Small workshops that build and run their own engravers, dispensers and light gantries need a ready-made axis: a ball screw linear slide with its motor and a matching driver. They bolt it to a flat machine table, lying or upright, and put their own tool or fixture on it. They pay for their own repairs, so a worn-out motor must come off with hand tools while the guides stay as they are set. The slide works indoors in a dry room with fine dust, for one shift a day. Fluids and chips are kept away by the machine.

The buyers compare simple kits, so it has to be a low-priced product. About 3,000 kits a year are planned.

| Need | Target or limit |
|---|---|
| Working travel | at least 100 mm |
| Payload, centred on the carriage | 20 kg lying, 10 kg upright |
| Top speed | 50 mm/s |
| Feed force at the payload face, up to 10 mm/s | 500 N |
| Positioning error over the travel | 0.05 mm at most |
| Sag of the guides under 20 kg | 0.1 mm at most |
| Slide, without its cable | within 360 x 90 x 80 mm |
| Driver, with its plugs | within 140 x 100 x 40 mm |
| Mass of the kit | 4 kg at most |
| Motor face | NEMA 23: four holes on a 47.14 mm square, 38.1 mm pilot, 8 mm shaft |
| Buyers' fixtures | M6 screws on 60 x 30 mm |
| Buyers' table | M6 screws from below |
| Supply and signals | 24 V DC; pulse and direction at 5 to 24 V |

The designer's answer:

**What 500 N and 50 mm/s ask of the screw**

With a ball screw at 90 %, torque is force x lead / (2π x 0.9).

| Lead | Torque for 500 N | Speed for 50 mm/s | Verdict |
|---|---|---|---|
| 2 mm | 0.18 N m | 1,500 rpm | a stepper has lost most of its torque there |
| 5 mm | 0.44 N m | 600 rpm | chosen |
| 10 mm | 0.88 N m | 300 rpm | leaves nothing of a 0.9 N m motor |

A 57 mm stepper holds 1.3 N m, runs slowly at 0.9 N m and gives about half of that at 600 rpm. Lifting 10 kg takes 100 x 5 / (2π x 0.9) = 88 N mm, so top speed is no problem. A servo with an encoder would know when it loses steps, but it costs too much for this buyer.

A full step is 5 / 200 = 0.025 mm. At 1,600 pulses a turn, one pulse is 0.003 mm.

At holding torque the motor pushes with 1.3 x 0.9 x 2π / 0.005 = 1,470 N. There are no limit switches, so the motor can press against a stop with this force, and the frame is sized for it. A stop hit at full speed adds the rotor's momentum; that is to be tested.

**Two shafts, and how thick**

| Guide | For | Against |
|---|---|---|
| Profile rails on the base | no free span | need a long, flat milled seat; dearer |
| Two 10 mm shafts | light | sag 0.12 mm |
| Two 12 mm shafts | sag 0.06 mm | chosen |

The free span is 180 mm. Payload and carriage put 100 N on each shaft, so F L³ / (48 E I) = 100 x 180³ / (48 x 210,000 x 1,018) = 0.06 mm at mid-span.

Two bushings in line on each shaft, 29 mm between centres, take pitch and yaw. Feed force acts 16.5 mm above the screw: 500 x 16.5 / 29 / 2 = 142 N on each bushing, and 50 N of weight adds to it on two of the four.

**Keeping thrust out of the motor**

The simplest layout hangs the screw on the motor's shaft and bearings. But buyers will change motors, and a rotor held by spring washers moves under 500 N. So the screw gets its own fixed end: a bearing block 15 mm thick, between coupling and carriage.

- A 3000 double-row angular contact bearing takes both directions. Its static rating is 3,250 N, 2.2 times the motor's 1,470 N.
- A KM0 lock nut clamps the inner ring. A steel plate with four M3 screws clamps the outer ring, and a second plate of the same kind clamps the ball nut in the carriage.
- Two 5 mm dowels pass the thrust to the base. They bear on 1.5 mm of its top wall: 1,470 / (2 x 5 x 1.5) = 98 MPa, where 6063-T6 yields at 170 MPa.
- Thrust acts 20 mm above the base and tips the block over its half-depth, 7.5 mm less a 0.3 mm chamfer: 1,470 x 20 / 7.2 / 4 = 1,020 N on each M5 from below.
- At the tail stop the same force tips the tail plate about its lower edge: 1,470 x 39.7 / 9.7 / 4 = 1,500 N on each of its four M5. In class 8.8, the lowest for these screws, an M5 has a proof load of 8,200 N.

The 6900 tail bearing has 0.8 mm of free depth, so a warm screw can grow.

**Length and height**

The base is 230 mm long. The block's face is at 54.5 mm, the carriage is 50 mm and its clamp plate stands out 3.62 mm: 230 - 54.5 - 50 - 3.62 = 121.9 mm of travel. With two 10 mm end plates and a 76 mm motor the slide is 326 mm long.

The screw runs 40 mm above the table. The motor then clears the table by 11.5 mm and the carriage clears the base by 4.5 mm. The payload face is 1 mm above the block, so an overhanging fixture passes over it.

**A rigid coupling and a motor that finds its place**

A one-piece clamp coupling has no play and costs little, but it forgives no offset. The plate's pilot bore is therefore 38.3 mm for a 38.1 mm pilot. The coupling is clamped first and centres the motor; then the motor's screws are tightened.

Inside the motor, the rotor runs 0.1 mm from the stator. Both end caps centre on the stator's bore with a spigot, cut from the same side as the bearing seat.

**A flat driver**

The 40 mm height limit lays everything flat: heat sink, eight MOSFETs, board, cover. Each MOSFET's tab is screwed to the sink through an insulating bush, over a 0.3 mm pad. At 0.4 N m the clamp force is 0.4 / (0.2 x 0.003) = 670 N, and none of it passes through the legs. The legs are soldered only after the board is screwed down.

**Pieces and processes at 3,000 a year**

| Piece | Material | Process and what it asks |
|---|---|---|
| Base | aluminium 6063-T6 | extruded with its slots, sawn, drilled |
| End plates, block, carriage | aluminium 6061-T6 | milled; bores that must line up share one set-up |
| Retainers | steel S355 | laser cut, countersunk |
| Guide shafts | 100Cr6 | turned, hardened, ground, chromed |
| Coupling | aluminium 6061-T6 | turned, slit |
| Motor caps | aluminium A380 | die cast with draft, seats machined |
| Motor shaft | stainless steel 303 | turned, ground |
| Rotor spacers | PA6-GF30 | moulded |
| Grommet | NBR | moulded |
| Heat sink | aluminium 6063-T6 | extruded, drilled |
| Driver cover | ABS V0 | moulded, slides for its openings |
| Driver board, thermal pad | FR4; silicone | etched and soldered; die cut |
| Motor label | PET | die cut |

Base, end plates and block weigh about 0.7 kg. In steel they would add 1.3 kg and break the 4 kg limit.

Bought: ball screw set, bushings, bearings, lock nut, key, dowels, wound stator, rotor, wave washers, slot nuts, standoffs, insulating bushes, electronic parts, plugs and screws.

**Cable**

Nothing on the carriage is wired. Four motor leads leave the rear cap through a grommet that squeezes them, and run in one sleeve to the driver's power plug.

**Assembly and repair**

1. Press the bushings into the carriage; fit the nut with its screw, the key and a retainer. Press the tail bearing on the screw.
2. Slip the second retainer and the thrust bearing on the screw and tighten the lock nut in the open, because no spanner reaches it inside the block. Push the block on and screw the retainer to it.
3. Screw the block to the base from below, load the slot nuts, which the end plates will shut in, and slide the shafts through. The dowelled block is the datum for shafts and end plates.
4. Fit tail plate, coupling, motor plate and motor.

To change the motor, undo its four leads at the plug, loosen one clamp screw and take out four M5. The guides stay put.

**Check against the brief**

| Target | Verdict |
|---|---|
| Travel 100 mm | met, 121.9 mm |
| Payload 20 / 10 kg | met for drive and shafts with power on; missed upright with power off, as the load sinks; bushing life to be tested |
| 50 mm/s | met at 600 rpm |
| Feed force 500 N | met by the drive, about 1,020 N; bushings at up to 192 N to be tested |
| Error 0.05 mm | not shown; grade C7 allows about 0.05 mm in 300 mm and the nut's play adds to it, so both must be worked out for this travel, then tested |
| Sag 0.1 mm | met, 0.06 mm |
| Slide size | met without the brake, 326 x 80 x 68.5 mm; whether the brake fits in the 34 mm left is to be checked |
| Driver size | met, 118 x 85.2 x 34.6 mm |
| Mass 4 kg | met without the brake, 3.18 kg estimated; 0.82 kg is left for it |
| Motor face, fixtures, table | met; NEMA 23, M6 on 60 x 30, M6 slot nuts |
| Supply and signals | to be tested on the finished board |
| Motor change by hand | met lying; missed upright, as nothing holds the load once the motor is off |
| Fine dust, one shift a day | to be tested |
| Low price | not costed |

Weak spots, of which the first three stay open and I accept the rest:

- There is no brake, so upright, the load sinks when power is off or the motor is taken off. Before release, the screw itself must get a power-off brake that holds the load in both cases. Three things have to be worked out: its torque, which must exceed the load's 100 x 5 / 2π = 80 N mm with a margin; its seat, as the screw now ends inside the tail plate; and its release, which must wait until the motor holds the load. The model still lacks this brake.
- There is no encoder or limit switch. Lost steps go unnoticed, and a slip is four full steps, 0.1 mm, twice the error allowed. Buyers must still be asked whether their machine can home the axis on a switch of its own; if not, the slide needs one.
- Screw and shafts are open; only wipers and seals keep dust out. If the dust test goes against them, the slide needs a cover.
- The corner M6 screws enter only 4.5 mm, because the bushings lie below. They are limited to 4 N m.
- The driver board covers the MOSFETs' screws and comes off only after 24 legs are unsoldered.
- Changing the screw or its thrust bearing means taking the frame apart.

design.py (build123d, millimetres) builds the pieces and their assembly, and ends with product, the parts list, where each made piece names the folder of its shop programs. Its other words: bodies: what moves as one, the first standing still; joins: how the copies of a body hold; joints: a tree, each at 0 in the pose drawn; flexible: thin and springy; stops: copies that meet at the end of a range; couples: gears, screws, belts and cables; cables: drawn only; order: each copy with the way it comes from, and how far; show: about six seconds of the product at work; beside: lies by the product; carries: the load of its use; yearly: how many are made in a year; spec: the ratings, loads, sizes and flows of such a product; aside: pushed off its place meanwhile; drives: what moves each axis; tools: tool points with their payload; unit: two parts of one bought reducer or screw. Part 1 of 2:

FILE: design.py
"""Twin-shaft ball screw slide with a 57 mm stepper motor and its microstep driver."""

import functools
import math
from bisect import bisect
from itertools import accumulate

from build123d import *


# ---------------------------------------------------------------- stage
# x runs across the base, y from the motor plate to the tail, z up.
WIDTH = 80
AXIS = 40  # height of the screw and the guide shafts
EDGE = 0.3  # broken edges
LEAD_IN = 0.5  # mouths of bores, ends of shafts
PITCH = {2.5: 0.45, 3: 0.5, 5: 0.8, 6: 1.0}
CLEAR = {2.5: 2.7, 3: 3.4, 5: 5.5}

# Base: 20 x 80 profile of the 20 series, with 6 mm slots for M6 slot nuts
BASE_LENGTH, CELL, BASE_CORNER = 230, 20, 1.5
CELL_X = [CELL * (k - 1.5) for k in range(4)]
SLOT_MOUTH, SLOT_WIDTH, SLOT_LIP, SLOT_DEPTH, SLOT_FLOOR = 6.2, 11, 1.8, 6.1, 5.4
CORE_HOLE, DIE_RADIUS = 4.2, 0.4
BASE_THREAD = 18  # depth of M5 in each core hole
SLOT_NUT_Y = (20, 210)  # in the outer bottom slots
SIDE_NUT_Y, SLOT_NUT_NECK = (203, 213.5, 224), 5.8  # three more lie in the left side slot

PLATE, PLATE_CORNER = 10, 1.5
MOTOR_PLATE_HEIGHT, TAIL_PLATE_HEIGHT = 68.5, 56
HEAD_BORE, HEAD_DEPTH = 9.5, 5.2  # counterbore for an M5 cap screw
FLAT_HEAD = 6.72  # ISO 10642 M3

GUIDE, GUIDE_X, GUIDE_FIT = 12, 29, 0.03  # 12 g6 for ball bushings once it is chromed
GUIDE_TAIL_SEAT, GUIDE_MOTOR_SEAT, GUIDE_END_GAP = 2.5, 5, 0.5
GUIDE_LENGTH = BASE_LENGTH + GUIDE_TAIL_SEAT + GUIDE_MOTOR_SEAT - GUIDE_END_GAP
GUIDE_THREAD, GUIDE_DRILL = 12, 15  # M5 in the tail end

# Bearing block: four M5 from under the base hold it down, and two dowels take its thrust. It stands 1 below the payload face.
BLOCK_Y, BLOCK, BLOCK_TOP = 39.5, 15, 15.5
BLOCK_MIDDLE, BLOCK_HEIGHT = BLOCK_Y + BLOCK / 2, AXIS + BLOCK_TOP - CELL
BLOCK_HEAD_DEPTH, BLOCK_THREAD, BLOCK_DRILL = 6.5, 7.7, 8.9
DOWEL, DOWEL_X, DOWEL_IN, DOWEL_FIT = (5, 12), 20, 8, 0.01  # tight in the block and a push fit in the base
DOWEL_REAM, DOWEL_DRILL = DOWEL_IN + 0.5, (4.8, DOWEL_IN + 1.5)

# The screw's fixed end is in the block: a lock nut clamps the inner ring, a retainer the outer. The tail bearing floats in its seat.
THRUST_BEARING, JOURNAL_SLIP = (10, 26, 12), 0.005  # 3000 double-row angular contact, on h5 and in H7
LOCK_NUT, LOCK_PITCH, LOCK_FACE, LOCK_SLOT, LOCK_TURN = (10, 18, 4), 0.75, 13.5, (2, 3), -10  # KM0
SCREW_BEARING, TAIL_SINK, TAIL_FLOAT = (10, 22, 6), 0.2, 0.8  # 6900
BEARING_WINDOW, JOURNAL_PRESS = 19, 0.005  # the inner rings of the tail's and the motor's bearings are pressed on, k5
BEARING_SEAT = (SCREW_BEARING[1], TAIL_SINK + SCREW_BEARING[2] + TAIL_FLOAT)  # H7

# One retainer clamps the thrust bearing and one the ball nut; each of these stands NIP out of its seat
RETAINER, RETAINER_THICK, RETAINER_CORNER, RETAINER_WINDOW, NIP = (36, 27), 3.42, 4, 18, 0.2
RETAINER_SCREWS, RETAINER_SINK, RETAINER_THREAD, RETAINER_DRILL = (28, 19), 6.9, 7.5, 9  # countersunk M3 at 0.7 N m
THRUST_SEAT, THRUST_Y = (THRUST_BEARING[1], THRUST_BEARING[2] - NIP), BLOCK_Y + BLOCK + NIP

CARRIAGE, CARRIAGE_HEIGHT, CARRIAGE_Y, TOP = 50, 32, 81, 16.5  # TOP: the payload face above the axis
# Six blind M6 take the payload, its screws entering 4.5 (the middle pair 6.5) at 4 N m. A floor shuts each off from the bore below.
PAYLOAD_HOLES, MIDDLE_HOLES = (60, 30), 30
PAYLOAD_DEPTHS, MIDDLE_DEPTHS = (4.7, 6.2), (7, 8.5)  # thread and hole
POCKET, POCKET_DEPTH, POCKET_CORNER = (RETAINER[0] + 1, RETAINER[1] + 1), 4, 5  # passes over the block's retainer
# Two KH1228 compact ball bushings in line on each shaft take pitch and yaw. Only their seals and return bends stand out of the carriage
BUSHING, BUSHING_GAP, BUSHING_OUT = (12, 19, 28), 1, 3
BUSHING_SEAT, CUP_OVERSIZE = BUSHING[1] - 0.01, 0.015  # K7; a drawn cup is oversize until its seat closes it, and that alone holds it
BUSHING_Y = [CARRIAGE_Y + CARRIAGE / 2 + BUSHING_OUT - BUSHING[2] / 2 - k * (BUSHING[2] + BUSHING_GAP) for k in (0, 1)]
BUSHING_ROOM = (19.5, 4.5)  # in the block, for the bushings' ends
OIL_HOLE, OIL_HEIGHT = 2.5, 6.5  # leads between each pair of bushings
TRAVEL = (BLOCK_Y + BLOCK + CARRIAGE / 2 - CARRIAGE_Y, round(BASE_LENGTH - RETAINER_THICK - NIP - CARRIAGE / 2 - CARRIAGE_Y, 2))

# Rolled 1605 ball screw with a keyed cylindrical nut of three circuits
SCREW, LEAD, BALL = 16, 5, 3.175
BALL_CIRCLE, GROOVE = 16.6, 3.36  # the gothic arch is drawn as one arc
SHOULDER, SHOULDER_LENGTH = 12.5, 0.5
DRIVE_END, LOCK_Y = 8, THRUST_Y - THRUST_BEARING[2]
LOCK_THREAD = (LOCK_Y + 1.5, LOCK_Y - LOCK_NUT[2] - 1)  # from under the bearing to past the nut
NUT, NUT_LENGTH, NUT_BORE, NUT_FIT, NUT_WINDOW = 28, 42, 17.2, 0.02, 20
NUT_Y = CARRIAGE_Y + CARRIAGE / 2 + NIP - NUT_LENGTH / 2
KEY, KEY_DEPTH, KEY_PRESS = (4, 4, 20), 2.5, 0.02  # DIN 6885 A, tight in the nut's keyway
KEY_WINDOW = (KEY[2] + 1, KEY[0] + 0.05)  # in the carriage's underside
WIPER, WIPER_LENGTH, WIPER_SCREW, WIPER_GROOVE = 22, 5, 3, 0.5
RETURN_PLUG, RETURN_ANGLE, RETURN_RISE = 11, 60, 1.45
CIRCUIT_BALLS, GROOVE_PHASE = 15, -90

# One-piece clamp coupling, 8 to 8
COUPLING, COUPLING_LENGTH, COUPLING_Y, COUPLING_TURN = 20, 24, 18, -21
SLIT, CLAMP_X, CLAMP_Z, CLAMP_SEAT, CLAMP_HEAD_BORE = 0.6, -6.6, 6, 2.2, 5

# ---------------------------------------------------------------- motor
# z runs from the mounting face to the rear. The face is NEMA 23.
FRAME, BOLT_SQUARE, PILOT, PILOT_HEIGHT = 57, 47.14, 38.1, 1.6
PILOT_FIT, EAR, EAR_HOLE, EAR_CORNER = 0.04, 5, 5.3, 3
PILOT_BORE = PILOT + 0.2  # lets the rigid coupling centre the motor on the screw before the motor's screws are tightened
FRONT_CAP, STACK, REAR_CAP = 11.5, 53.5, 11
STACK_SIZE, SCALLOP, SCALLOP_RADIUS, RIB_RADIUS = 56.6, 18.5, 5, 2
TIE_AT, TIE_NOTCH, TIE_SEAT, TIE_LENGTH = (15.5, 25), 6.6, 4, 70
SHAFT_HOLE = 11
OUTER_DRAFT, INNER_DRAFT, CAST_STOCK = 1, 3, 0.5
CAP_WALL, CAP_ROOM, CAST_RADIUS = 2.5, 25, 1  # the room is an octagon of that apothem
MOTOR_BEARING = (10, 26, 8)  # 6000
# The rotor floats between two wave washers, so no thrust of the screw reaches the motor's bearings
FRONT_BEARING_Z, WASHER_GAP, WASHER_FREE, WASHER_BORE = 3.5, 1, 2, 21
FRONT_SEAT = FRONT_BEARING_Z - WASHER_GAP
STATOR_BORE, AIR_GAP, SPIGOT, SPIGOT_FIT = 35, 0.1, 1.5, 0.02
YOKE, POLE, SHOE, POLE_TEETH = 24, 5.5, 1.8, 6
LINER, END_PLATE, END_TURN, COIL_SIDE = 0.5, 0.8, 3.5, 4
COIL_FROM, COIL_TO = STATOR_BORE / 2 + SHOE + 0.7, YOKE - 1
ROTOR_TEETH, TOOTH_GAP, TOOTH_DEPTH = 50, 1.2, 0.9
ROTOR_BORE, ROTOR_STACK, ROTOR_GAP, MAGNET = 10.1, 23.5, 0.5, (30, 3)  # the bore passes over the bearing's journal
SPACER = (10.3, 14, 3)
ROTOR_Z = FRONT_CAP + STACK / 2
REAR_BEARING_Z, REAR_SEAT = FRONT_CAP + STACK, MOTOR_BEARING[2] + WASHER_GAP
SHAFT_OUT, SHAFT_STEP, SHAFT_END = 25, 1, REAR_BEARING_Z + MOTOR_BEARING[2] + 0.5
SHAFT_FIT, ROTOR_PRESS, FLAT_DEPTH, FLAT_LENGTH = 0.01, 0.03, 0.5, 15
ROTOR_LAND, ROTOR_SLIP = 6, 0.02  # each stack is tight on a land at its outer end; between the lands the shaft only guides it
GROMMET, GROMMET_NECK, GROMMET_LIP, NECK_HEIGHT = (14, 10), 11, 0.8, REAR_CAP - CAP_WALL
LABEL, LABEL_THICK, LABEL_CORNER, LABEL_Z = (30, 20), 0.2, 2.5, 38.5
WIRE, WIRE_PITCH, WIRE_Z, SLEEVE = 1.6, 1.8, 5.2, 7.5
WIRE_GRIP = 1.3  # height of the grommet's slot, which squeezes the leads and takes their pull

# ---------------------------------------------------------------- driver
# x runs from the upright wall to the terminals, y along the wall.
DRIVER = Location((55.4, -72.3, 0), (0, 0, -2))
SINK_LENGTH, SINK_WIDTH, SINK_HEIGHT, SINK_WALL, SINK_TOP = 118, 77, 34.5, 3.5, 11.5
MIDDLE = 40
CHANNELS, CHANNEL_PITCH, CHANNEL, CHANNEL_DEPTH = 16, 4.5, 2.8, 7.2
WALL_NOTCH, WALL_NOTCH_Z, WALL_NOTCH_SPAN = 4.8, 23.5, 112
FOOT_HOLE, FOOT_SPAN = 4, (22.5, 111)
COVER = (72.6, 104, 22.5)
COVER_WALL, COVER_BEVEL, COVER_DRAFT, COVER_EDGE, COVER_FILLET = 1.8, 3, 1, 1, 0.5
TAB, TAB_THICK, TAB_CORNER, TAB_ROOT, TAB_SCREW_SPAN = (15, 117), 2, 2, 0.4, 110.4
VENTS, VENT, VENT_PITCH, VENT_X, VENT_Z = 7, (1.3, 12), 3.3, 19, 10
BOARD, BOARD_THICK = (67, 98), 1.6
STANDOFF, STANDOFF_STUD, STANDOFF_THREAD = 6, 4, 4.5
BOARD_Z = SINK_TOP + STANDOFF
BOARD_TOP = BOARD_Z + BOARD_THICK
BOARD_SCREWS = [(MIDDLE + CHANNEL_PITCH * k, y) for k in (-6.5, 2.5) for y in (14, 65, 104)]
FET_ROWS, FET_HIGH_X, FET_LOW_X, FET_PITCH, FET_THICK, FET_HOLE = (23, 34, 45, 56), 35, 31.5, 2.54, 4.5, 1.3  # TO-220
FET_TAB, FET_TAB_HOLE, FET_TAB_HOLE_AT = (15.4, 10, 1.3), 3.6, 12.6  # TO-220
# An M3 at 0.4 N m clamps each tab to the heat sink through an insulating bush; its thread opens into a channel
FET_REACH = MIDDLE + 2.5 * CHANNEL_PITCH - FET_HIGH_X  # from the legs to the screw
FET_BUSH_BORE, FET_BUSH_NECK, FET_BUSH_FLANGE = 3.1, (3.5, 1.2), (6, 1)
PAD, PAD_THICK, PAD_CORNER, PAD_HOLE, PAD_SQUEEZE = (46, 45), 0.3, 2, 3.2, 0.05  # insulating silicone on glass cloth
PAD_AT = ((FET_HIGH_X + FET_LOW_X) / 2, sum(FET_ROWS) / len(FET_ROWS))
FET_Z = SINK_TOP + PAD_THICK - PAD_SQUEEZE
FET_BUSH_Z = FET_Z + FET_TAB[2]
POLE_PITCH, POWER_Y, SIGNAL_Y = 5.08, 28.5, 83  # pluggable terminals of 5.08 pitch
HEADER_X, HEADER_FRONT, HEADER_HEIGHT, HEADER_HOLE = 63.9, 10, 8.6, 1.4
PLUG_BACK, PLUG_DEPTH, PLUG_TOP, PLUG_SCREW_X, PLUG_POCKET = 12.6, 8.7, 15.5, 16.6, 4
PIN, PIN_Z, PLUG_ENTRY_Z, CAGE = 1, 4, 5, (4, 3, 4.4)
SWITCH_AT, SWITCH_ROWS, SWITCH_PITCH, SWITCH_HOLE = (67, (POWER_Y + SIGNAL_Y) / 2), 7.62, 2.54, 0.8
LAMP_Y = 103

UP = (Align.CENTER, Align.CENTER, Align.MIN)
DOWN = (Align.CENTER, Align.CENTER, Align.MAX)
SIDES = (-1, 1)


def forward(y, x=0, z=AXIS):
    """Places a piece whose z points to the motor end."""
    return Location((x, y, z), (90, 0, 0))


def backward(y, x=0, z=AXIS):
    """Places a piece whose z points to the tail."""
    return Location((x, y, z), (-90, 0, 0))


def slope(degrees):
    return math.tan(math.radians(degrees))


def turned(profile):
    """A solid of revolution about z from (radius, z) corners."""
    with BuildPart() as part:
        with BuildSketch(Plane.XZ):
            Polygon(*profile, align=None)
        revolve(axis=Axis.Z)
    return part.part


def bore(d, depth, lead_in=LEAD_IN):
    """A flat-bottomed hole from z = 0 downward, with a chamfered mouth."""
    return turned([(0, 0), (0, -depth), (d / 2, -depth), (d / 2, -lead_in), (d / 2 + lead_in, 0)])


def tapped(d, thread, drill):
    """A blind tapped hole from z = 0 downward: thread, core hole and drill point."""
    core = (d - PITCH[d]) / 2
    point = core / math.tan(math.radians(59))
    return turned([(0, 0), (0, -drill - point), (core, -drill), (core, -thread), (d / 2, -thread), (d / 2, -EDGE), (d / 2 + EDGE, 0)])


def payload_hole(thread, depth):
    """A flat-bottomed M6 from z = 0 downward."""
    core = (6 - PITCH[6]) / 2
    return turned([(0, 0), (0, -depth), (core, -depth), (core, -thread), (3, -thread), (3, -LEAD_IN), (3 + LEAD_IN, 0)])


def dowel_hole():
    """A blind reamed hole from z = 0 downward, with the drill's room under it."""
    r, core, drill = (DOWEL[0] - DOWEL_FIT) / 2, DOWEL_DRILL[0] / 2, DOWEL_DRILL[1]
    return turned([(0, 0), (0, -drill - core / slope(59)), (core, -drill), (core, -DOWEL_REAM), (r, -DOWEL_REAM), (r, -EDGE), (r + EDGE, 0)])


def ring(inner, outer, length):
    return turned([(inner / 2, 0), (outer / 2, 0), (outer / 2, length), (inner / 2, length)])


def underside(z=0):
    """The plane whose normal points down, with x kept."""
    return Plane((0, 0, z), x_dir=(1, 0, 0), z_dir=(0, 0, -1))


def rims(part, axis=Axis.Z):
    """The outlines of a prism's two end faces."""
    faces = part.faces().sort_by(axis)
    return faces[0].outer_wire().edges() + faces[-1].outer_wire().edges()


def quarters(x, y):
    return [(x, y), (-y, x), (-x, -y), (y, -x)]


def poles(count, pitch=POLE_PITCH):
    return [pitch * (k - (count - 1) / 2) for k in range(count)]


GUIDES = [(side * GUIDE_X, 0) for side in SIDES]
BASE_SCREWS = [(x, CELL / 2 - AXIS) for x in CELL_X]
MOTOR_BOLTS = quarters(BOLT_SQUARE / 2, BOLT_SQUARE / 2)
TIES = quarters(*TIE_AT)
RETAINER_HOLES = [(a * RETAINER_SCREWS[0] / 2, b * RETAINER_SCREWS[1] / 2) for a, b in quarters(1, 1)]


# ================================================================ stage
def base_section():
    half, floor = CELL / 2, CELL / 2 - SLOT_DEPTH
    knee = floor + (SLOT_WIDTH - SLOT_FLOOR) / 2
    flank = [(SLOT_MOUTH / 2, half + 1), (SLOT_MOUTH / 2, half - SLOT_LIP), (SLOT_WIDTH / 2, half - SLOT_LIP), (SLOT_WIDTH / 2, knee), (SLOT_FLOOR / 2, floor)]
    neck = half - SLOT_WIDTH / 2 - SLOT_LIP
    hollow = [(half - floor, SLOT_FLOOR / 2), (neck, SLOT_FLOOR / 2 + half - floor - neck), (neck, half - SLOT_LIP)]
    hollow += [(-x, y) for x, y in hollow[::-1]]
    slots = [Location((x, 0), turn) for x in CELL_X for turn in (0, 180)]
    slots += [Location((CELL_X[0], 0), 90), Location((CELL_X[-1], 0), -90)]
    with BuildSketch() as section:
        Rectangle(WIDTH, CELL)
        with Locations(*slots):
            Polygon(*[(-x, y) for x, y in flank], *flank[::-1], align=None, mode=Mode.SUBTRACT)
        with GridLocations(CELL, 0, 3, 1):
            Polygon(*hollow, *[(-x, -y) for x, y in hollow], align=None, mode=Mode.SUBTRACT)
        corners = section.vertices().filter_by(lambda v: abs(v.X) + abs(v.Y) > (WIDTH + CELL) / 2 - 0.1)
        fillet(section.vertices() - corners, DIE_RADIUS)
        fillet(section.vertices().filter_by(lambda v: abs(v.X) + abs(v.Y) > (WIDTH + CELL) / 2 - 0.1), BASE_CORNER)
        with Locations(*[(x, 0) for x in CELL_X]):
            Circle(CORE_HOLE / 2, mode=Mode.SUBTRACT)
    return section.sketch


def make_base():
    """z runs from the motor end (0) back to the tail (-BASE_LENGTH)."""
    section = base_section()
    with BuildPart() as part:
        extrude(section, amount=BASE_LENGTH, dir=(0, 0, -1))
        for end in (Plane.XY, underside(-BASE_LENGTH)):
            with Locations(end), Locations(*[(x, 0) for x in CELL_X]):
                Cylinder(2.5, BASE_THREAD, align=DOWN, mode=Mode.SUBTRACT)
        with Locations(*[Location((x, -CELL / 2, -BLOCK_MIDDLE), (90, 0, 0)) for x in CELL_X]):
            CounterBoreHole(CLEAR[5] / 2, HEAD_BORE / 2, BLOCK_HEAD_DEPTH)
        with Locations(*[Location((side * DOWEL_X, CELL / 2, -BLOCK_MIDDLE), (-90, 0, 0)) for side in SIDES]):
            add(bore(DOWEL[0] + DOWEL_FIT, CELL / 2, EDGE), mode=Mode.SUBTRACT)
    return part.part


def plate_blank(height):
    with BuildPart() as part:
        with BuildSketch() as outline:
            with Locations((0, height / 2 - AXIS)):
                Rectangle(WIDTH, height)
            fillet(outline.vertices().group_by(Axis.Y)[-1], PLATE_CORNER)
        extrude(amount=PLATE)
        chamfer(rims(part.part), EDGE)
    return part.part


def make_motor_plate():
    """The inner face is z = 0; the motor's side is NEMA 23."""
    with BuildPart() as part:
        add(plate_blank(MOTOR_PLATE_HEIGHT))
        with Locations(Plane.XY.offset(PLATE)):
            add(bore(PILOT_BORE, PLATE), mode=Mode.SUBTRACT)
            with Locations(*MOTOR_BOLTS):
                add(bore(5, PLATE, EDGE), mode=Mode.SUBTRACT)
            with Locations(*BASE_SCREWS):
                CounterBoreHole(CLEAR[5] / 2, HEAD_BORE / 2, HEAD_DEPTH)
        with Locations(underside()), Locations(*GUIDES):
            add(bore(GUIDE, GUIDE_MOTOR_SEAT), mode=Mode.SUBTRACT)
    return part.part


def make_tail_plate():
    """The outer face is z = 0."""
    with BuildPart() as part:
        add(plate_blank(TAIL_PLATE_HEIGHT))
        with Locations(Plane.XY.offset(PLATE)):
            add(bore(*BEARING_SEAT, EDGE), mode=Mode.SUBTRACT)
            Hole(BEARING_WINDOW / 2)
            with Locations(*GUIDES):
                add(bore(GUIDE, GUIDE_TAIL_SEAT, EDGE), mode=Mode.SUBTRACT)
        with Locations(underside()), Locations(*[(x, -y) for x, y in BASE_SCREWS + GUIDES]):
            CounterBoreHole(CLEAR[5] / 2, HEAD_BORE / 2, HEAD_DEPTH)
    return part.part


def block_blank(top, height, length, broken):
    """z from -length / 2 to length / 2, its top that far above the axis; the edges of the two faces across broken are chamfered."""
    with BuildPart() as part:
        with Locations((0, top - height / 2)):
            Box(WIDTH, height, length)
        chamfer(rims(part.part, broken), EDGE)
    return part.part


def make_bearing_block():
    """Carries the screw's thrust bearing. The carriage's side is -z."""
    with BuildPart() as part:
        add(block_blank(BLOCK_TOP, BLOCK_HEIGHT, BLOCK, Axis.Z))
        with Locations(underside(-BLOCK / 2)):
            add(bore(*THRUST_SEAT, EDGE), mode=Mode.SUBTRACT)
            Hole(BEARING_WINDOW / 2)
            with Locations(*RETAINER_HOLES):
                add(tapped(3, RETAINER_THREAD, RETAINER_DRILL), mode=Mode.SUBTRACT)
            with Locations(*GUIDES):
                add(bore(*BUSHING_ROOM, EDGE), mode=Mode.SUBTRACT)
        with Locations(underside(BUSHING_ROOM[1] - BLOCK / 2)), Locations(*GUIDES):
            add(bore(GUIDE, BLOCK), mode=Mode.SUBTRACT)
        with Locations(Location((0, CELL - AXIS, 0), (90, 0, 0))):
            with Locations(*[(x, 0) for x in CELL_X]):
                add(tapped(5, BLOCK_THREAD, BLOCK_DRILL), mode=Mode.SUBTRACT)
            with GridLocations(2 * DOWEL_X, 0, 2, 1):
                add(dowel_hole(), mode=Mode.SUBTRACT)
    return part.part


def make_carriage():
    """The nut goes in from the tail side (-z) to its shoulder; the bushings are pressed in from both sides with a stepped mandrel."""
    with BuildPart() as part:
        add(block_blank(TOP, CARRIAGE_HEIGHT, CARRIAGE, Axis.Y))
        with Locations(underside(-CARRIAGE / 2)):
            add(bore(NUT, NUT_LENGTH - NIP, EDGE), mode=Mode.SUBTRACT)
            Hole(NUT_WINDOW / 2)
            with Locations(*RETAINER_HOLES):
                add(tapped(3, RETAINER_THREAD, RETAINER_DRILL), mode=Mode.SUBTRACT)
        with Locations(underside(-CARRIAGE / 2), Plane.XY.offset(CARRIAGE / 2)), Locations(*GUIDES):
            add(bore(BUSHING_SEAT, CARRIAGE / 2, EDGE), mode=Mode.SUBTRACT)
        with BuildSketch(Plane.XY.offset(CARRIAGE / 2)):
            RectangleRounded(*POCKET, POCKET_CORNER)
        extrude(amount=-POCKET_DEPTH, mode=Mode.SUBTRACT)
        with BuildSketch(Plane.XZ):
            with Locations((0, CARRIAGE_Y - NUT_Y)):
                SlotOverall(*KEY_WINDOW, rotation=90)
        extrude(amount=CARRIAGE_HEIGHT - TOP, mode=Mode.SUBTRACT)
        with Locations(Location((0, TOP, 0), (-90, 0, 0))):
            with GridLocations(*PAYLOAD_HOLES, 2, 2):
                add(payload_hole(*PAYLOAD_DEPTHS), mode=Mode.SUBTRACT)
            with GridLocations(MIDDLE_HOLES, 0, 2, 1):
                add(payload_hole(*MIDDLE_DEPTHS), mode=Mode.SUBTRACT)
        with Locations(*[Location((side * WIDTH / 2, OIL_HEIGHT, 0), (0, side * 90, 0)) for side in SIDES]):
            Cylinder(OIL_HOLE / 2, WIDTH / 2 - GUIDE_X, align=DOWN, mode=Mode.SUBTRACT)
    return part.part


def make_retainer():
    """It presses with its face z = 0."""
    with BuildPart() as part:
        with BuildSketch():
            RectangleRounded(*RETAINER, RETAINER_CORNER)
            Circle(RETAINER_WINDOW / 2, mode=Mode.SUBTRACT)
        extrude(amount=RETAINER_THICK)
        with Locations((0, 0, RETAINER_THICK)), Locations(*RETAINER_HOLES):
            CounterSinkHole(CLEAR[3] / 2, RETAINER_SINK / 2, counter_sink_angle=90)
    return part.part


def make_guide_shaft():
    """The tapped tail end is z = 0."""
    with BuildPart() as part:
        Cylinder((GUIDE - GUIDE_FIT) / 2, GUIDE_LENGTH, align=DOWN)
        chamfer(rims(part.part), LEAD_IN)
        add(tapped(5, GUIDE_THREAD, GUIDE_DRILL), mode=Mode.SUBTRACT)
    return part.part


def make_coupling():
    """The lengthwise slit lies toward -x; the cross slit frees one jaw for each shaft."""
    r = COUPLING / 2
    with BuildPart() as part:
        Cylinder(r, COUPLING_LENGTH)
        Hole(DRIVE_END / 2)
        chamfer(part.edges().filter_by(GeomType.CIRCLE), LEAD_IN)
        Box(r, SLIT, COUPLING_LENGTH, align=(Align.MAX, Align.CENTER, Align.CENTER), mode=Mode.SUBTRACT)
        Box(COUPLING, r, SLIT, align=(Align.CENTER, Align.MIN, Align.CENTER), mode=Mode.SUBTRACT)
        with Locations(*[Location((CLAMP_X, 0, side * CLAMP_Z), (-90, 0, 0)) for side in SIDES]):
            Cylinder(1.25, r, align=DOWN, mode=Mode.SUBTRACT)
            Cylinder(CLEAR[2.5] / 2, r, align=UP, mode=Mode.SUBTRACT)
            with Locations((0, 0, CLAMP_SEAT)):
                Cylinder(CLAMP_HEAD_BORE / 2, r, align=UP, mode=Mode.SUBTRACT)
    return part.part


# ---------------------------------------------------------------- ball screw set
# Its parts share one origin: the middle of the nut.
@functools.cache
def groove_turn():
    """One turn of the ball track, rising from z = 0."""
    with BuildPart() as part:
        with BuildLine():
            path = Helix(LEAD, LEAD, BALL_CIRCLE / 2)
        with BuildSketch(Plane(path @ 0, z_dir=path % 0, x_dir=(1, 0, 0))):
            Circle(GROOVE / 2)
        sweep(path=path, is_frenet=True)
    return part.part


def groove_turns(z0, z1):
    return [Location((0, 0, LEAD * k), GROOVE_PHASE) for k in range(math.floor(z0 / LEAD) - 1, math.ceil(z1 / LEAD) + 1)]


def return_point(s):
    """A ball's centre as the plug lifts it over the crest and back by one lead; s runs from 0 to 1."""
    angle = 180 + RETURN_ANGLE * (s - 0.5)
    radius = BALL_CIRCLE / 2 + RETURN_RISE * math.sin(math.pi * s) ** 0.7
    return Vector(radius, 0, LEAD * (angle / 360 - s * s * (3 - 2 * s))).rotate(Axis.Z, angle)


def ball_centres():
    """Balls at even steps round one closed circuit."""
    loaded = [(360 - RETURN_ANGLE) * (k / 2000 - 0.5) for k in range(2000)]
    path = [Vector(BALL_CIRCLE / 2, 0, LEAD * a / 360).rotate(Axis.Z, a) for a in loaded] + [return_point(k / 1000) for k in range(1001)]
    run = [0, *accumulate((b - a).length for a, b in zip(path, path[1:]))]
    return [path[bisect(run, run[-1] * (k + 0.4) / CIRCUIT_BALLS) - 1] for k in range(CIRCUIT_BALLS)]


CIRCUITS = [Location((0, 0, LEAD * k * 4 / 3), GROOVE_PHASE + 120 * k) for k in (-1, 0, 1)]


def make_ball_screw():
    tail, drive = NUT_Y - BASE_LENGTH - TAIL_SINK, NUT_Y - THRUST_Y
    start, step = (NUT_Y - y for y in LOCK_THREAD)
    tip, c = NUT_Y - COUPLING_Y - 0.5, LEAD_IN
    press, slip, lock, end = (SCREW_BEARING[0] + JOURNAL_PRESS) / 2, (THRUST_BEARING[0] - JOURNAL_SLIP) / 2, LOCK_NUT[0] / 2, (DRIVE_END - SHAFT_FIT) / 2
    far = tail - SCREW_BEARING[2] - c
    z0, z1 = tail + SHOULDER_LENGTH, drive - SHOULDER_LENGTH
    with BuildPart() as part:
        add(turned([(0, far), (press - c, far), (press, far + c), (press, tail), (SHOULDER / 2, tail), (SHOULDER / 2, z0), (SCREW / 2, z0),
                    (SCREW / 2, z1), (SHOULDER / 2, z1), (SHOULDER / 2, drive), (slip, drive), (slip, start), (lock, start), (lock, step - c), (lock - c, step),
                    (end, step), (end, tip - c), (end - c, tip), (0, tip)]))
        for place in groove_turns(z0, z1):
            add(place * groove_turn(), mode=Mode.SUBTRACT, clean=False)
    return part.part


def plug_hole():
    with BuildPart() as part:
        Cylinder(RETURN_PLUG / 2, NUT, align=UP, rotation=(0, -90, 0))
    return part.part


WIPER_SCREWS = [Location((0, WIPER / 2 - WIPER_GROOVE + WIPER_SCREW, side * (NUT_LENGTH - WIPER_LENGTH) / 2), (-90, 0, 0)) for side in SIDES]


def make_ball_nut():
    track = NUT_LENGTH / 2 - WIPER_LENGTH
    with BuildPart() as part:
        Cylinder((NUT - NUT_FIT) / 2, NUT_LENGTH)
        chamfer(rims(part.part), LEAD_IN)
        Hole(NUT_BORE / 2)
        for end in (Plane.XY.offset(track), underside(-track)):
            with Locations(end):
                Cylinder(WIPER / 2, WIPER_LENGTH, align=UP, mode=Mode.SUBTRACT)
        for place in groove_turns(-track, track):
            add(place * groove_turn(), mode=Mode.SUBTRACT, clean=False)
        with Locations(*CIRCUITS):
            add(plug_hole(), mode=Mode.SUBTRACT, clean=False)
        with BuildSketch(Plane.XZ.offset(NUT / 2 - KEY_DEPTH)):
            SlotOverall(KEY[2], KEY[0] - KEY_PRESS, rotation=90)
        extrude(amount=KEY_DEPTH, mode=Mode.SUBTRACT, clean=False)
        with Locations(*WIPER_SCREWS):
            Cylinder(1.25, 8, mode=Mode.SUBTRACT)
    return part.part


def make_return_plug():
    """The deflector, with the S-shaped channel that closes a circuit."""
    with BuildPart() as channel:
        with BuildLine():
            ends = [Vector(BALL_CIRCLE / 2, 0, side * LEAD * 125 / 360).rotate(Axis.Z, side * 125) for side in SIDES]
            path = Spline(ends[1], *[return_point(s) for s in (0.03, 0.25, 0.5, 0.75, 0.97)], ends[0])
        with BuildSketch(Plane(path @ 0, z_dir=path % 0)):
            Circle(GROOVE / 2 + 0.25)
        sweep(path=path)
    with BuildPart() as part:
        add(plug_hole())
        with Locations((0, 0, -RETURN_PLUG)):
            add(ring(NUT_BORE, NUT - 0.4, 2 * RETURN_PLUG), mode=Mode.INTERSECT)
        add(channel.part, mode=Mode.SUBTRACT)
    return part.part


def make_ball():
    with BuildPart() as part:
        Sphere(BALL / 2)
    return part.part


def make_wiper():
    """Its set screw enters the groove."""
    with BuildPart() as part:
        add(ring(SCREW + 0.2, WIPER, WIPER_LENGTH - 0.2))
        with Locations((0, 0, (WIPER_LENGTH - 2.5) / 2)):
            add(ring(WIPER - 2 * WIPER_GROOVE, NUT, 2.5), mode=Mode.SUBTRACT)
    return part.part


# ================================================================ motor
def motor_outline(size):
    """The square with its four scalloped corners."""
    half, notch = size / 2, SCALLOP + (size - STACK_SIZE) / 2
    corner = [quarters(half, notch), quarters(notch, notch), quarters(notch, half)]
    with BuildSketch() as outline:
        Polygon(*[points[k] for k in range(4) for points in corner], align=None)
        fillet(outline.vertices().filter_by(lambda v: abs(abs(v.X) - abs(v.Y)) < 0.01), SCALLOP_RADIUS)
        fillet(outline.vertices().filter_by(lambda v: max(abs(v.X), abs(v.Y)) > half - 0.01), RIB_RADIUS)
    return outline.sketch


def cap_room(depth, seat):
    """What the die's core takes out of a cap, from the stack's face (z = 0) down: the coils' room and the bearing's."""
    boss, top, cast_seat = STATOR_BORE / 2 + 0.4, SPIGOT + CAST_STOCK, MOTOR_BEARING[1] / 2 - 0.4
    lean = slope(INNER_DRAFT)
    with BuildPart() as part:
        with BuildSketch(Plane.XY.offset(-depth)) as floor:
            RegularPolygon(CAP_ROOM - depth * lean, 8, major_radius=False, rotation=22.5)
            fillet(floor.vertices(), 3)
        extrude(amount=depth + top, taper=-INNER_DRAFT)
        add(turned([(0, -depth), (boss + (depth + top) * lean, -depth), (boss, top), (0, top)]), mode=Mode.SUBTRACT)
        fillet(part.faces().sort_by(Axis.Z)[0].edges(), CAST_RADIUS)
        pin = turned([(0, -seat), (cast_seat - (seat + top) * lean, -seat), (cast_seat, top), (0, top)])
        add(pin.fillet(CAST_RADIUS, pin.faces().sort_by(Axis.Z)[0].edges()))
    return part.part


def cap_boss(depth):
    """Metal for the bearing boss, which stands above the stack's face."""
    with BuildPart() as part:
        with Locations((0, 0, -depth)):
            Cylinder(CAP_ROOM - 3, depth + SPIGOT + CAST_STOCK, align=UP)
    return part.part


def cap_cuts(seat):
    """What is machined from a cap's inner side: the stack's face, the spigot and the bearing's seat."""
    spigot, r, c = (STATOR_BORE - SPIGOT_FIT) / 2, MOTOR_BEARING[1] / 2, EDGE
    return turned([(0, -seat), (r, -seat), (r, SPIGOT - c), (r + c, SPIGOT), (spigot - c, SPIGOT), (spigot, SPIGOT - c), (spigot, 0),
                   (FRAME, 0), (FRAME, SPIGOT + 1), (0, SPIGOT + 1)])


def cored_hole(z0, z1):
    """The shaft's hole as cast, widening from z0 to z1."""
    r = SHAFT_HOLE / 2 - 0.6
    return turned([(0, z0), (r, z0), (r + abs(z1 - z0) * slope(INNER_DRAFT), z1), (0, z1)])


@functools.cache
def front_cap_casting():
    s, pilot = CAST_STOCK, PILOT / 2 + 0.4
    body = motor_outline(FRAME)
    with BuildPart() as part:
        with BuildSketch(Plane.XY.offset(-s)):
            add(body)
        extrude(amount=FRONT_CAP + 2 * s, taper=OUTER_DRAFT)
        with BuildSketch(Plane.XY.offset(-s)):
            RectangleRounded(FRAME, FRAME, EAR_CORNER)
        extrude(amount=EAR + s, taper=OUTER_DRAFT)
        add(turned([(0, -s), (0, -PILOT_HEIGHT - s), (pilot, -PILOT_HEIGHT - s), (pilot + PILOT_HEIGHT * slope(INNER_DRAFT), -s)]))
        with Locations((0, 0, FRONT_CAP)):
            add(cap_boss(1))
            add(cap_room(FRONT_CAP - CAP_WALL, FRONT_CAP - FRONT_SEAT - s), mode=Mode.SUBTRACT)
        add(cored_hole(-PILOT_HEIGHT - s, FRONT_SEAT + 1), mode=Mode.SUBTRACT)
    return part.part


def make_front_cap():
    """The mounting face is z = 0: NEMA 23, with its pilot and four ears."""
    r, h, c = (PILOT - PILOT_FIT) / 2, PILOT_HEIGHT, EDGE
    with BuildPart() as part:
        add(front_cap_casting())
        add(turned([(0, -h), (0, -h - 1), (FRAME, -h - 1), (FRAME, 0), (r, 0), (r, c - h), (r - c, -h)]), mode=Mode.SUBTRACT)
        with Locations((0, 0, FRONT_CAP)):
            add(cap_cuts(FRONT_CAP - FRONT_SEAT), mode=Mode.SUBTRACT)
        Hole(SHAFT_HOLE / 2)
        with Locations(*MOTOR_BOLTS):
            Hole(EAR_HOLE / 2)
        with Locations(*TIES):
            Hole(CLEAR[3] / 2)
        with BuildSketch():
            with PolarLocations(0, 4), Locations(Location(TIE_AT, 90)):
                SlotCenterPoint((4, 0), (8, 0), TIE_NOTCH)
        extrude(amount=TIE_SEAT, mode=Mode.SUBTRACT)
    return part.part


@functools.cache
def rear_cap_casting():
    s = CAST_STOCK
    body = motor_outline(STACK_SIZE)
    with BuildPart() as part:
        with BuildSketch(Plane.XY.offset(-s)):
            add(body)
        extrude(amount=REAR_CAP + s, taper=OUTER_DRAFT)
        fillet(part.faces().sort_by(Axis.Z)[-1].edges(), 0.6)
        with Locations(underside()):
            add(cap_boss(1))
            add(cap_room(REAR_CAP - CAP_WALL, REAR_SEAT - s), mode=Mode.SUBTRACT)
        add(cored_hole(REAR_CAP, REAR_SEAT - 1), mode=Mode.SUBTRACT)
    return part.part


def make_rear_cap():
    """The stack's face is z = 0; the leads leave through a notch toward -x."""
    with BuildPart() as part:
        add(rear_cap_casting())
        with Locations(underside()):
            add(cap_cuts(REAR_SEAT), mode=Mode.SUBTRACT)
        Hole(SHAFT_HOLE / 2)
        with Locations(*TIES):
            Hole(1.5)
        with Locations((-CAP_ROOM - 1.5, 0, 0)):
            Box(7, GROMMET_NECK, NECK_HEIGHT, align=UP, mode=Mode.SUBTRACT)
    return part.part


def make_grommet():
    """In the rear cap's frame. Its lips grip the wall at both sides of the notch; the stack shuts it in."""
    outer, inner = -STACK_SIZE / 2, -CAP_ROOM + NECK_HEIGHT * slope(INNER_DRAFT)
    to_minus_x = (Align.MAX, Align.CENTER, Align.MIN)
    with BuildPart() as part:
        with Locations((inner, 0, 0)):
            Box(inner - outer, GROMMET_NECK, NECK_HEIGHT, align=to_minus_x)
        with Locations((outer, 0, 0)):
            Box(GROMMET_LIP, *GROMMET, align=to_minus_x)
        with Locations((inner + GROMMET_LIP, 0, 0)):
            Box(GROMMET_LIP, GROMMET[0], NECK_HEIGHT - CAST_RADIUS, align=to_minus_x)
        with BuildSketch(Plane.YZ):
            with Locations((0, WIRE_Z)):
                SlotOverall(4 * WIRE_PITCH, WIRE_GRIP)
        extrude(amount=-FRAME, mode=Mode.SUBTRACT)
    return part.part


def make_motor_label():
    """The blank rating label."""
    with BuildPart() as part:
        with BuildSketch():
            RectangleRounded(*LABEL, LABEL_CORNER)
        extrude(amount=LABEL_THICK)
    return part.part


def make_motor_shaft():
    seat, out, c = (MOTOR_BEARING[0] + JOURNAL_PRESS) / 2, (DRIVE_END - SHAFT_FIT) / 2, LEAD_IN
    press, reach = (ROTOR_BORE + ROTOR_PRESS) / 2, ROTOR_STACK + ROTOR_GAP / 2
    slip, land = (ROTOR_BORE - ROTOR_SLIP) / 2, reach - c - ROTOR_LAND
    ramp = (press - slip) / slope(15)
    with BuildPart() as part:
        add(turned([(0, -SHAFT_OUT), (out - c, -SHAFT_OUT), (out, c - SHAFT_OUT), (out, SHAFT_STEP), (seat - c, SHAFT_STEP), (seat, SHAFT_STEP + c),
                    (seat, ROTOR_Z - reach), (press, ROTOR_Z - reach + c), (press, ROTOR_Z - land), (slip, ROTOR_Z - land + ramp),
                    (slip, ROTOR_Z + land - ramp), (press, ROTOR_Z + land), (press, ROTOR_Z + reach - c), (seat, ROTOR_Z + reach),
                    (seat, SHAFT_END - c), (seat - c, SHAFT_END), (0, SHAFT_END)]))
        with Locations((0, DRIVE_END / 2 - FLAT_DEPTH, -SHAFT_OUT)):
            Box(DRIVE_END, 1, FLAT_LENGTH, align=(Align.CENTER, Align.MIN, Align.MIN), mode=Mode.SUBTRACT)
    return part.part


def make_rotor_spacer():
    return ring(*SPACER)


def make_rotor_stack():
    """One of two toothed lamination stacks; the magnet lies in the recess at z = 0."""
    r = STATOR_BORE / 2 - AIR_GAP
    with BuildPart() as part:
        with BuildSketch():
            Circle(r)
            Circle(ROTOR_BORE / 2, mode=Mode.SUBTRACT)
            with PolarLocations(r, ROTOR_TEETH):
                Rectangle(2 * TOOTH_DEPTH, TOOTH_GAP, mode=Mode.SUBTRACT)
        extrude(amount=ROTOR_STACK)
        Cylinder(MAGNET[0] / 2, (MAGNET[1] - ROTOR_GAP) / 2, align=UP, mode=Mode.SUBTRACT)
    return part.part


def make_rotor_magnet():
    return ring(MOTOR_BEARING[0] + 1, MAGNET[0] - 0.2, MAGNET[1])


def make_stator_stack():
    """Laminations with eight toothed poles; its middle is z = 0."""
    r, tooth = STATOR_BORE / 2, 360 / ROTOR_TEETH
    outline = motor_outline(STACK_SIZE)
    with BuildPart() as part:
        with BuildSketch():
            add(outline)
            RegularPolygon(YOKE, 8, major_radius=False, rotation=22.5, mode=Mode.SUBTRACT)
            Circle(r + SHOE)
            with PolarLocations(YOKE / 2, 8):
                Rectangle(YOKE + 1, POLE)
            Circle(r, mode=Mode.SUBTRACT)
            with PolarLocations(r + SHOE / 2, 8, start_angle=22.5):
                Rectangle(2 * SHOE, 1.8, mode=Mode.SUBTRACT)
            with Locations(*[Location((0, 0), 45 * k + a) * Location((r, 0)) for k in range(8) for a in poles(POLE_TEETH - 1, tooth)]):
                Rectangle(2 * TOOTH_DEPTH, TOOTH_GAP, mode=Mode.SUBTRACT)
            with Locations(*TIES):
                Circle(CLEAR[3] / 2, mode=Mode.SUBTRACT)
        extrude(amount=STACK / 2, both=True)
    return part.part


def make_insulator():
    """Lines the poles to the stack's middle, and holds the end turns between two walls. The stack's face is z = 0."""
    with BuildPart() as part:
        with BuildSketch():
            RegularPolygon(COIL_TO + 0.6, 8, major_radius=False, rotation=22.5)
            RegularPolygon(COIL_TO, 8, major_radius=False, rotation=22.5, mode=Mode.SUBTRACT)
            with PolarLocations(COIL_FROM - 0.4, 8):
                Rectangle(0.8, POLE + 2 * COIL_SIDE)
        extrude(amount=END_TURN)
        with PolarLocations((COIL_FROM + COIL_TO) / 2, 8):
            with Locations((0, 0, END_PLATE)):
                Box(COIL_TO - COIL_FROM, POLE + 2 * LINER, STACK / 2 + END_PLATE - 0.2, align=DOWN)
            Box(COIL_TO - COIL_FROM, POLE, STACK, align=DOWN, mode=Mode.SUBTRACT)
    return part.part


def make_coil():
    """The winding of the pole on +x."""
    with BuildPart() as part:
        with BuildSketch(Plane.YZ.offset(COIL_FROM)):
            RectangleRounded(POLE + 2 * LINER + 2 * COIL_SIDE, STACK + 2 * END_TURN - 0.2, COIL_SIDE)
            Rectangle(POLE + 2 * LINER, STACK + 2 * END_PLATE, mode=Mode.SUBTRACT)
        extrude(amount=COIL_TO - COIL_FROM)
    return part.part


def make_lead_board():
    """Joins the coils to the four leads; it lies on the rear insulator."""
    with BuildPart() as part:
        with BuildSketch():
            with Locations((-COIL_TO - 0.6, 0)):
                Rectangle(6, 18, align=(Align.MIN, Align.CENTER))
            Circle(COIL_FROM - 0.8, mode=Mode.SUBTRACT)
        extrude(amount=WIRE_Z - WIRE / 2 - END_TURN)
    return part.part


def make_wave_washer():
    """One at each end preloads the motor's bearings; drawn at its free height."""
    outer, thick, high = MOTOR_BEARING[1] - 0.5, 0.25, WASHER_FREE
    with BuildPart() as part:
        with BuildSketch(Plane.XZ):
            with BuildLine():
                crests = [(outer / 4 * k, (high - thick) * (k % 2)) for k in range(-3, 4)]
                wave = Spline(*crests, tangents=[(1, 0), (1, 0)])
                over = Spline(*[(x, z + thick) for x, z in crests], tangents=[(1, 0), (1, 0)])
                Line(wave @ 0, over @ 0)
                Line(wave @ 1, over @ 1)
            make_face()
        extrude(amount=outer, both=True)
        with Locations((0, 0, -1)):
            add(ring(WASHER_BORE, outer, high + 2), mode=Mode.INTERSECT)
    return part.part


# ================================================================ driver
FOOT_HOLES = [(MIDDLE + a * FOOT_SPAN[0] / 2, (SINK_LENGTH + b * FOOT_SPAN[1]) / 2) for a in SIDES for b in SIDES]
TAB_SCREWS = [(MIDDLE, (SINK_LENGTH + side * TAB_SCREW_SPAN) / 2) for side in SIDES]
FETS = [Location((x, y), turn) for y in FET_ROWS for x, turn in ((FET_HIGH_X, 0), (FET_LOW_X, 180))]
FET_SCREWS = [(x, y) for y in FET_ROWS for x in (FET_HIGH_X + FET_REACH, FET_LOW_X - FET_REACH)]
PAD_HOLES = [(x - PAD_AT[0], y - PAD_AT[1]) for x, y in FET_SCREWS]
SWITCH_PINS = [(side * SWITCH_ROWS / 2, y) for side in SIDES for y in poles(8, SWITCH_PITCH)]


def sink_section():
    with BuildSketch() as section:
        Rectangle(SINK_WIDTH, SINK_TOP, align=Align.MIN)
        Rectangle(SINK_WALL, SINK_HEIGHT, align=Align.MIN)
        with Locations(*[(MIDDLE + x, 0) for x in poles(CHANNELS, CHANNEL_PITCH)]):
            Rectangle(CHANNEL, 2 * CHANNEL_DEPTH, mode=Mode.SUBTRACT)
        fillet(section.vertices(), DIE_RADIUS)
    return section.sketch


def make_heat_sink():
    section = sink_section()
    with BuildPart() as part:
        extrude(Plane.XZ * section, amount=SINK_LENGTH, dir=(0, 1, 0))
        with BuildSketch(Plane.YZ):
            with Locations((0, WALL_NOTCH_Z), (SINK_LENGTH, WALL_NOTCH_Z)):
                SlotCenterToCenter(SINK_LENGTH - WALL_NOTCH_SPAN, WALL_NOTCH)
        extrude(amount=SINK_WALL, mode=Mode.SUBTRACT)
        with Locations((0, 0, SINK_TOP)):
            with Locations(*FOOT_HOLES):
                Hole(FOOT_HOLE / 2)
            with Locations(*BOARD_SCREWS, *TAB_SCREWS):
                Hole(1.5)
            with Locations(*FET_SCREWS):  # chamfered, so that no burr pierces the pad
                CounterSinkHole(1.5, PAD_HOLE / 2, counter_sink_angle=90)
    return part.part

def cover_body(inset):
    """The cover's drafted, bevelled box, or the room inside it."""
    with BuildPart() as part:
        with BuildSketch():
            Rectangle(COVER[0] - 2 * inset, COVER[1] - 2 * inset)
        extrude(amount=COVER[2] - inset, taper=COVER_DRAFT)
        ridge, top = COVER[1] / 2 - COVER_BEVEL - inset * slope(22.5), COVER[2] - inset
        with BuildSketch(Plane.YZ):
            Polygon((-ridge - top, 0), (ridge + top, 0), (ridge, top), (-ridge, top), align=None)
        extrude(amount=COVER[0], both=True, mode=Mode.INTERSECT)
        fillet(part.edges().filter_by(lambda edge: edge.center().Z > 0.1), COVER_FILLET if inset else COVER_EDGE)
    return part.part


def cover_vents():
    """Both end walls' slots, as a sketch in (x, z)."""
    with BuildSketch() as vents:
        with Locations((-VENT_X, VENT_Z), (VENT_X, VENT_Z)), GridLocations(VENT_PITCH, 0, VENTS, 1):
            RectangleRounded(*VENT, 0.4)
    return vents.sketch


def cover_windows():
    """One opening for the plugs and the switches, and one for the lamps, as a sketch in (y, z)."""
    middle, board = SINK_LENGTH / 2, BOARD_TOP - SINK_TOP
    with BuildSketch() as windows:
        with Locations((SWITCH_AT[1] - middle, board + 5.4)):
            RectangleRounded(SIGNAL_Y - POWER_Y + 6 * POLE_PITCH + 0.8, 9.6, 0.5)
        with Locations((LAMP_Y - middle, board + 2)):
            SlotOverall(5.5, 3)
    return windows.sketch


def make_driver_cover():
    """Its origin is the middle of its rim."""
    vents, windows = cover_vents(), cover_windows()
    with BuildPart() as part:
        add(cover_body(0))
        with BuildSketch():
            RectangleRounded(*TAB, TAB_CORNER)
        extrude(amount=TAB_THICK, taper=COVER_DRAFT)
        roots = part.edges().filter_by(Axis.X).filter_by_position(Axis.Z, TAB_THICK - 0.1, TAB_THICK + 0.1)
        fillet(roots.filter_by_position(Axis.Y, -COVER[1] / 2, COVER[1] / 2), TAB_ROOT)
        add(cover_body(COVER_WALL), mode=Mode.SUBTRACT)
        extrude(Plane.XZ * vents, amount=COVER[1], both=True, mode=Mode.SUBTRACT)
        extrude(Plane.YZ * windows, amount=COVER[0], mode=Mode.SUBTRACT)
        with GridLocations(0, TAB_SCREW_SPAN, 1, 2):
            Cylinder(CLEAR[3] / 2, TAB_THICK, align=UP, mode=Mode.SUBTRACT)
    return part.part


def make_driver_board():
    """In the heat sink's x and y, with its underside at z = 0."""
    with BuildPart() as part:
        with BuildSketch():
            with Locations((MIDDLE, SINK_LENGTH / 2)):
                Rectangle(*BOARD)
            with Locations(*BOARD_SCREWS):
                Circle(1.6, mode=Mode.SUBTRACT)
            with Locations(*[(HEADER_X, y + dy) for y in (POWER_Y, SIGNAL_Y) for dy in poles(6)]):
                Circle(HEADER_HOLE / 2, mode=Mode.SUBTRACT)
            with Locations(*FETS), GridLocations(0, FET_PITCH, 1, 3):
                Circle(FET_HOLE / 2, mode=Mode.SUBTRACT)
            with Locations(SWITCH_AT), Locations(*SWITCH_PINS):
                Circle(SWITCH_HOLE / 2, mode=Mode.SUBTRACT)
        extrude(amount=BOARD_THICK)
    return part.part


def make_thermal_pad():
    with BuildPart() as part:
        with BuildSketch():
            RectangleRounded(*PAD, PAD_CORNER)
            with Locations(*PAD_HOLES):
                Circle(PAD_HOLE / 2, mode=Mode.SUBTRACT)
        extrude(amount=PAD_THICK)
    return part.part


def make_mosfet():
    """TO-220 lying on its tab (z = 0), its legs bent up through the board."""
    along_x = (Align.MIN, Align.CENTER, Align.MIN)
    bend, leg_z, tip_z = FET_REACH - FET_TAB_HOLE_AT, 2.3, BOARD_TOP + 1.2 - FET_Z
    with BuildPart() as part:
        with Locations((bend, 0, 0)):
            Box(9, FET_TAB[1], FET_THICK, align=along_x)
            Box(*FET_TAB, align=along_x)
        with Locations((FET_REACH, 0, FET_TAB[2])):
            Hole(FET_TAB_HOLE / 2)
        with Locations((0, 0, leg_z)), GridLocations(0, FET_PITCH, 1, 3):
            Box(bend, 0.8, 0.5, align=along_x)
            Box(0.5, 0.8, tip_z - leg_z, align=UP)
    return part.part


def make_insulating_bush():
    """TO-220 shoulder washer: its flange lies on the tab (z = 0), and its neck keeps the screw off the tab's hole."""
    with BuildPart() as part:
        Cylinder(FET_BUSH_FLANGE[0] / 2, FET_BUSH_FLANGE[1], align=UP)
        Cylinder(FET_BUSH_NECK[0] / 2, FET_BUSH_NECK[1], align=DOWN)
        Hole(FET_BUSH_BORE / 2)
    return part.part


def make_terminal_header():
    """Six poles on the board's top (z = 0), open toward +x, with a ridge for the plugs' latches."""
    width = 6 * POLE_PITCH + 1.4
    with BuildPart() as part:
        with Locations((HEADER_FRONT, 0, 0)):
            Box(12, width, HEADER_HEIGHT - 0.6, align=(Align.MAX, Align.CENTER, Align.MIN))
            Box(1, width, HEADER_HEIGHT, align=(Align.MAX, Align.CENTER, Align.MIN))
        with Locations((HEADER_FRONT, 0, 1)):
            Box(8, width - 1.3, 6, align=(Align.MAX, Align.CENTER, Align.MIN), mode=Mode.SUBTRACT)
        with GridLocations(0, POLE_PITCH, 1, 6):
            add(make_header_pin(), mode=Mode.SUBTRACT)
    return part.part


@functools.cache
def make_header_pin():
    """An angled square pin, from the board into the plug's socket."""
    with BuildPart() as part:
        with Locations((0, 0, PIN_Z + PIN / 2)):
            Box(0.9, 0.9, PIN_Z + 4, align=DOWN)
        with Locations((0, 0, PIN_Z)):
            Box(HEADER_FRONT - 1.5, 0.9, PIN, align=(Align.MIN, Align.CENTER, Align.CENTER))
    return part.part


def contact_room():
    """A plug's contact from outside: the socket, the wire cage and the screw above it."""
    with BuildPart() as part:
        with Locations((HEADER_FRONT - 7.5, 0, PIN_Z)):
            Box(PLUG_SCREW_X - HEADER_FRONT + 7.5, 1.8, 2, align=(Align.MIN, Align.CENTER, Align.CENTER))
        with Locations((PLUG_SCREW_X, 0, PLUG_ENTRY_Z)):
            Box(*CAGE)
            Cylinder(1.25, PLUG_TOP - PLUG_ENTRY_Z - PLUG_POCKET, align=UP)
    return part.part


def terminal_plug(count):
    """In its header's frame: nose, latch, and a block with a screw pocket and a wire entry for each pole."""
    width, front = count * POLE_PITCH - 0.2, PLUG_BACK + PLUG_DEPTH
    nose, latch = HEADER_FRONT - 8, HEADER_HEIGHT + 0.1
    with BuildPart() as part:
        with BuildSketch(Plane.XZ):
            Polygon((nose, 1.05), (PLUG_BACK, 1.05), (PLUG_BACK, 0.5), (front, 0.5), (front, PLUG_TOP), (PLUG_BACK + 0.5, PLUG_TOP),
                    (PLUG_BACK + 0.5, PLUG_TOP - 1.2), (PLUG_BACK, PLUG_TOP - 1.2), (PLUG_BACK, latch + 0.9), (HEADER_FRONT - 3, latch + 0.9),
                    (HEADER_FRONT - 3, latch + 0.2), (HEADER_FRONT - 1.6, latch - 0.5), (HEADER_FRONT - 1.1, latch - 0.5), (HEADER_FRONT - 0.9, latch),
                    (PLUG_BACK, latch), (PLUG_BACK, 6.95), (nose, 6.95), align=None)
        extrude(amount=width / 2, both=True)
        with GridLocations(0, POLE_PITCH, 1, count):
            add(contact_room(), mode=Mode.SUBTRACT)
            with Locations((nose, 0, PIN_Z)):
                Box(2, 1.4, 1.4, mode=Mode.SUBTRACT)
            with Locations((PLUG_SCREW_X, 0, PLUG_TOP)):
                Cylinder(1.9, PLUG_POCKET, align=DOWN, mode=Mode.SUBTRACT)
            with Locations((front - 1.2, 0, PLUG_TOP)):
                Box(0.7, 2.4, 1.5, align=DOWN, mode=Mode.SUBTRACT)
            with Locations((front, 0, PLUG_ENTRY_Z)):
                Box(2 * (front - PLUG_SCREW_X), *CAGE[1:], mode=Mode.SUBTRACT)
    return part.part


def make_power_plug():
    return terminal_plug(6)


def make_pulse_plug():
    return terminal_plug(4)


def make_enable_plug():
    return terminal_plug(2)


def make_plug_contact():
    """Socket, wire cage and slotted screw of one pole."""
    with BuildPart() as part:
        add(contact_room())
        with Locations((0, 0, PIN_Z)):
            Box(HEADER_FRONT, 0.9, PIN, align=(Align.MIN, Align.CENTER, Align.CENTER), mode=Mode.SUBTRACT)
        with Locations((PLUG_SCREW_X - 1, 0, PLUG_ENTRY_Z)):
            Box(CAGE[0], 2, WIRE, align=(Align.MIN, Align.CENTER, Align.CENTER), mode=Mode.SUBTRACT)
        with Locations((PLUG_SCREW_X, 0, PLUG_TOP - PLUG_POCKET)):
            Cylinder(1.8, 2.8, align=UP)
            with Locations((0, 0, 2.8)):
                Box(4, 0.6, 1.6, mode=Mode.SUBTRACT)
    return part.part


def make_dip_switch():
    """Eight piano keys that face +x: three for current, one for standstill, four for microsteps."""
    with BuildPart() as part:
        Box(10.2, 21.9, 9, align=UP)
        with Locations((5.1, 0, 6.5)), GridLocations(0, SWITCH_PITCH, 1, 8):
            Box(2, 1.4, 1.6, align=(Align.MIN, Align.CENTER, Align.CENTER))
        with Locations(*SWITCH_PINS):
            Box(0.3, 0.55, 3, align=DOWN)
    return part.part


# ================================================================ standard parts
def cap_screw(d, length):
    """ISO 4762."""
    head, key = {2.5: (4.5, 2), 5: (8.5, 4)}[d]
    tip, c = 0.12 * d, 0.1 * d
    with BuildPart() as part:
        add(turned([(0, -length), (d / 2 - tip, -length), (d / 2, tip - length), (d / 2, 0), (head / 2, 0), (head / 2, d - c), (head / 2 - c, d), (0, d)]))
        with BuildSketch(Plane.XY.offset(d)):
            RegularPolygon(key / 2, 6, major_radius=False)
        extrude(amount=-0.55 * d, mode=Mode.SUBTRACT)
    return part.part


def set_screw(d, length):
    """ISO 4026."""
    tip = 0.12 * d
    with BuildPart() as part:
        add(turned([(0, -length), (d / 2 - tip, -length), (d / 2, tip - length), (d / 2, 0), (0, 0)]))
        with BuildSketch():
            RegularPolygon(d / 4, 6, major_radius=False)
        extrude(amount=-0.45 * d, mode=Mode.SUBTRACT)
    return part.part


def pan_screw(length):
    """ISO 7045 M3."""
    with BuildPart() as part:
        add(turned([(0, -length), (1.14, -length), (1.5, 0.36 - length), (1.5, 0), (2.8, 0), (2.8, 1.1), (2.4, 1.9), (1.6, 2.4), (0, 2.4)]))
        with Locations((0, 0, 2.4)), PolarLocations(0, 2, angular_range=180):
            Box(3, 0.7, 1.4, align=DOWN, mode=Mode.SUBTRACT)
    return part.part


def inner_ring(d, outer, width):
    return ring(d, d + 0.32 * (outer - d), width)


def outer_ring(d, outer, width):
    """With its balls and both shields."""
    a, b, r, c = d / 2 + 0.16 * (outer - d) + 0.1, outer / 2 - 0.13 * (outer - d), outer / 2, 0.3
    return turned([(a, c), (b, c), (b, 0), (r - c, 0), (r, c), (r, width - c), (r - c, width), (b, width), (b, width - c), (a, width - c)])


def make_screw_bearing_inner():
    return inner_ring(*SCREW_BEARING)


def make_screw_bearing_outer():
    return outer_ring(*SCREW_BEARING)


def make_thrust_bearing_inner():
    return inner_ring(*THRUST_BEARING)


def make_thrust_bearing_outer():
    return outer_ring(*THRUST_BEARING)


def make_lock_nut():
    """KM0 slotted round nut, M10 x 0.75; its narrow face is z = 0."""
    inner, outer, width = LOCK_NUT
    with BuildPart() as part:
        add(turned([(inner / 2, 0), (LOCK_FACE / 2, 0), (outer / 2, (outer - LOCK_FACE) / 2 * slope(30)), (outer / 2, width), (inner / 2, width)]))
        with PolarLocations(outer / 2, 4):
            Box(*LOCK_SLOT, width, align=(Align.MAX, Align.CENTER, Align.MIN), mode=Mode.SUBTRACT)
    return part.part


def make_nut_key():
    """DIN 6885 A; it stands on z = 0."""
    with BuildPart() as part:
        with BuildSketch():
            SlotOverall(KEY[2], KEY[0], rotation=90)
        extrude(amount=KEY[1])
    return part.part
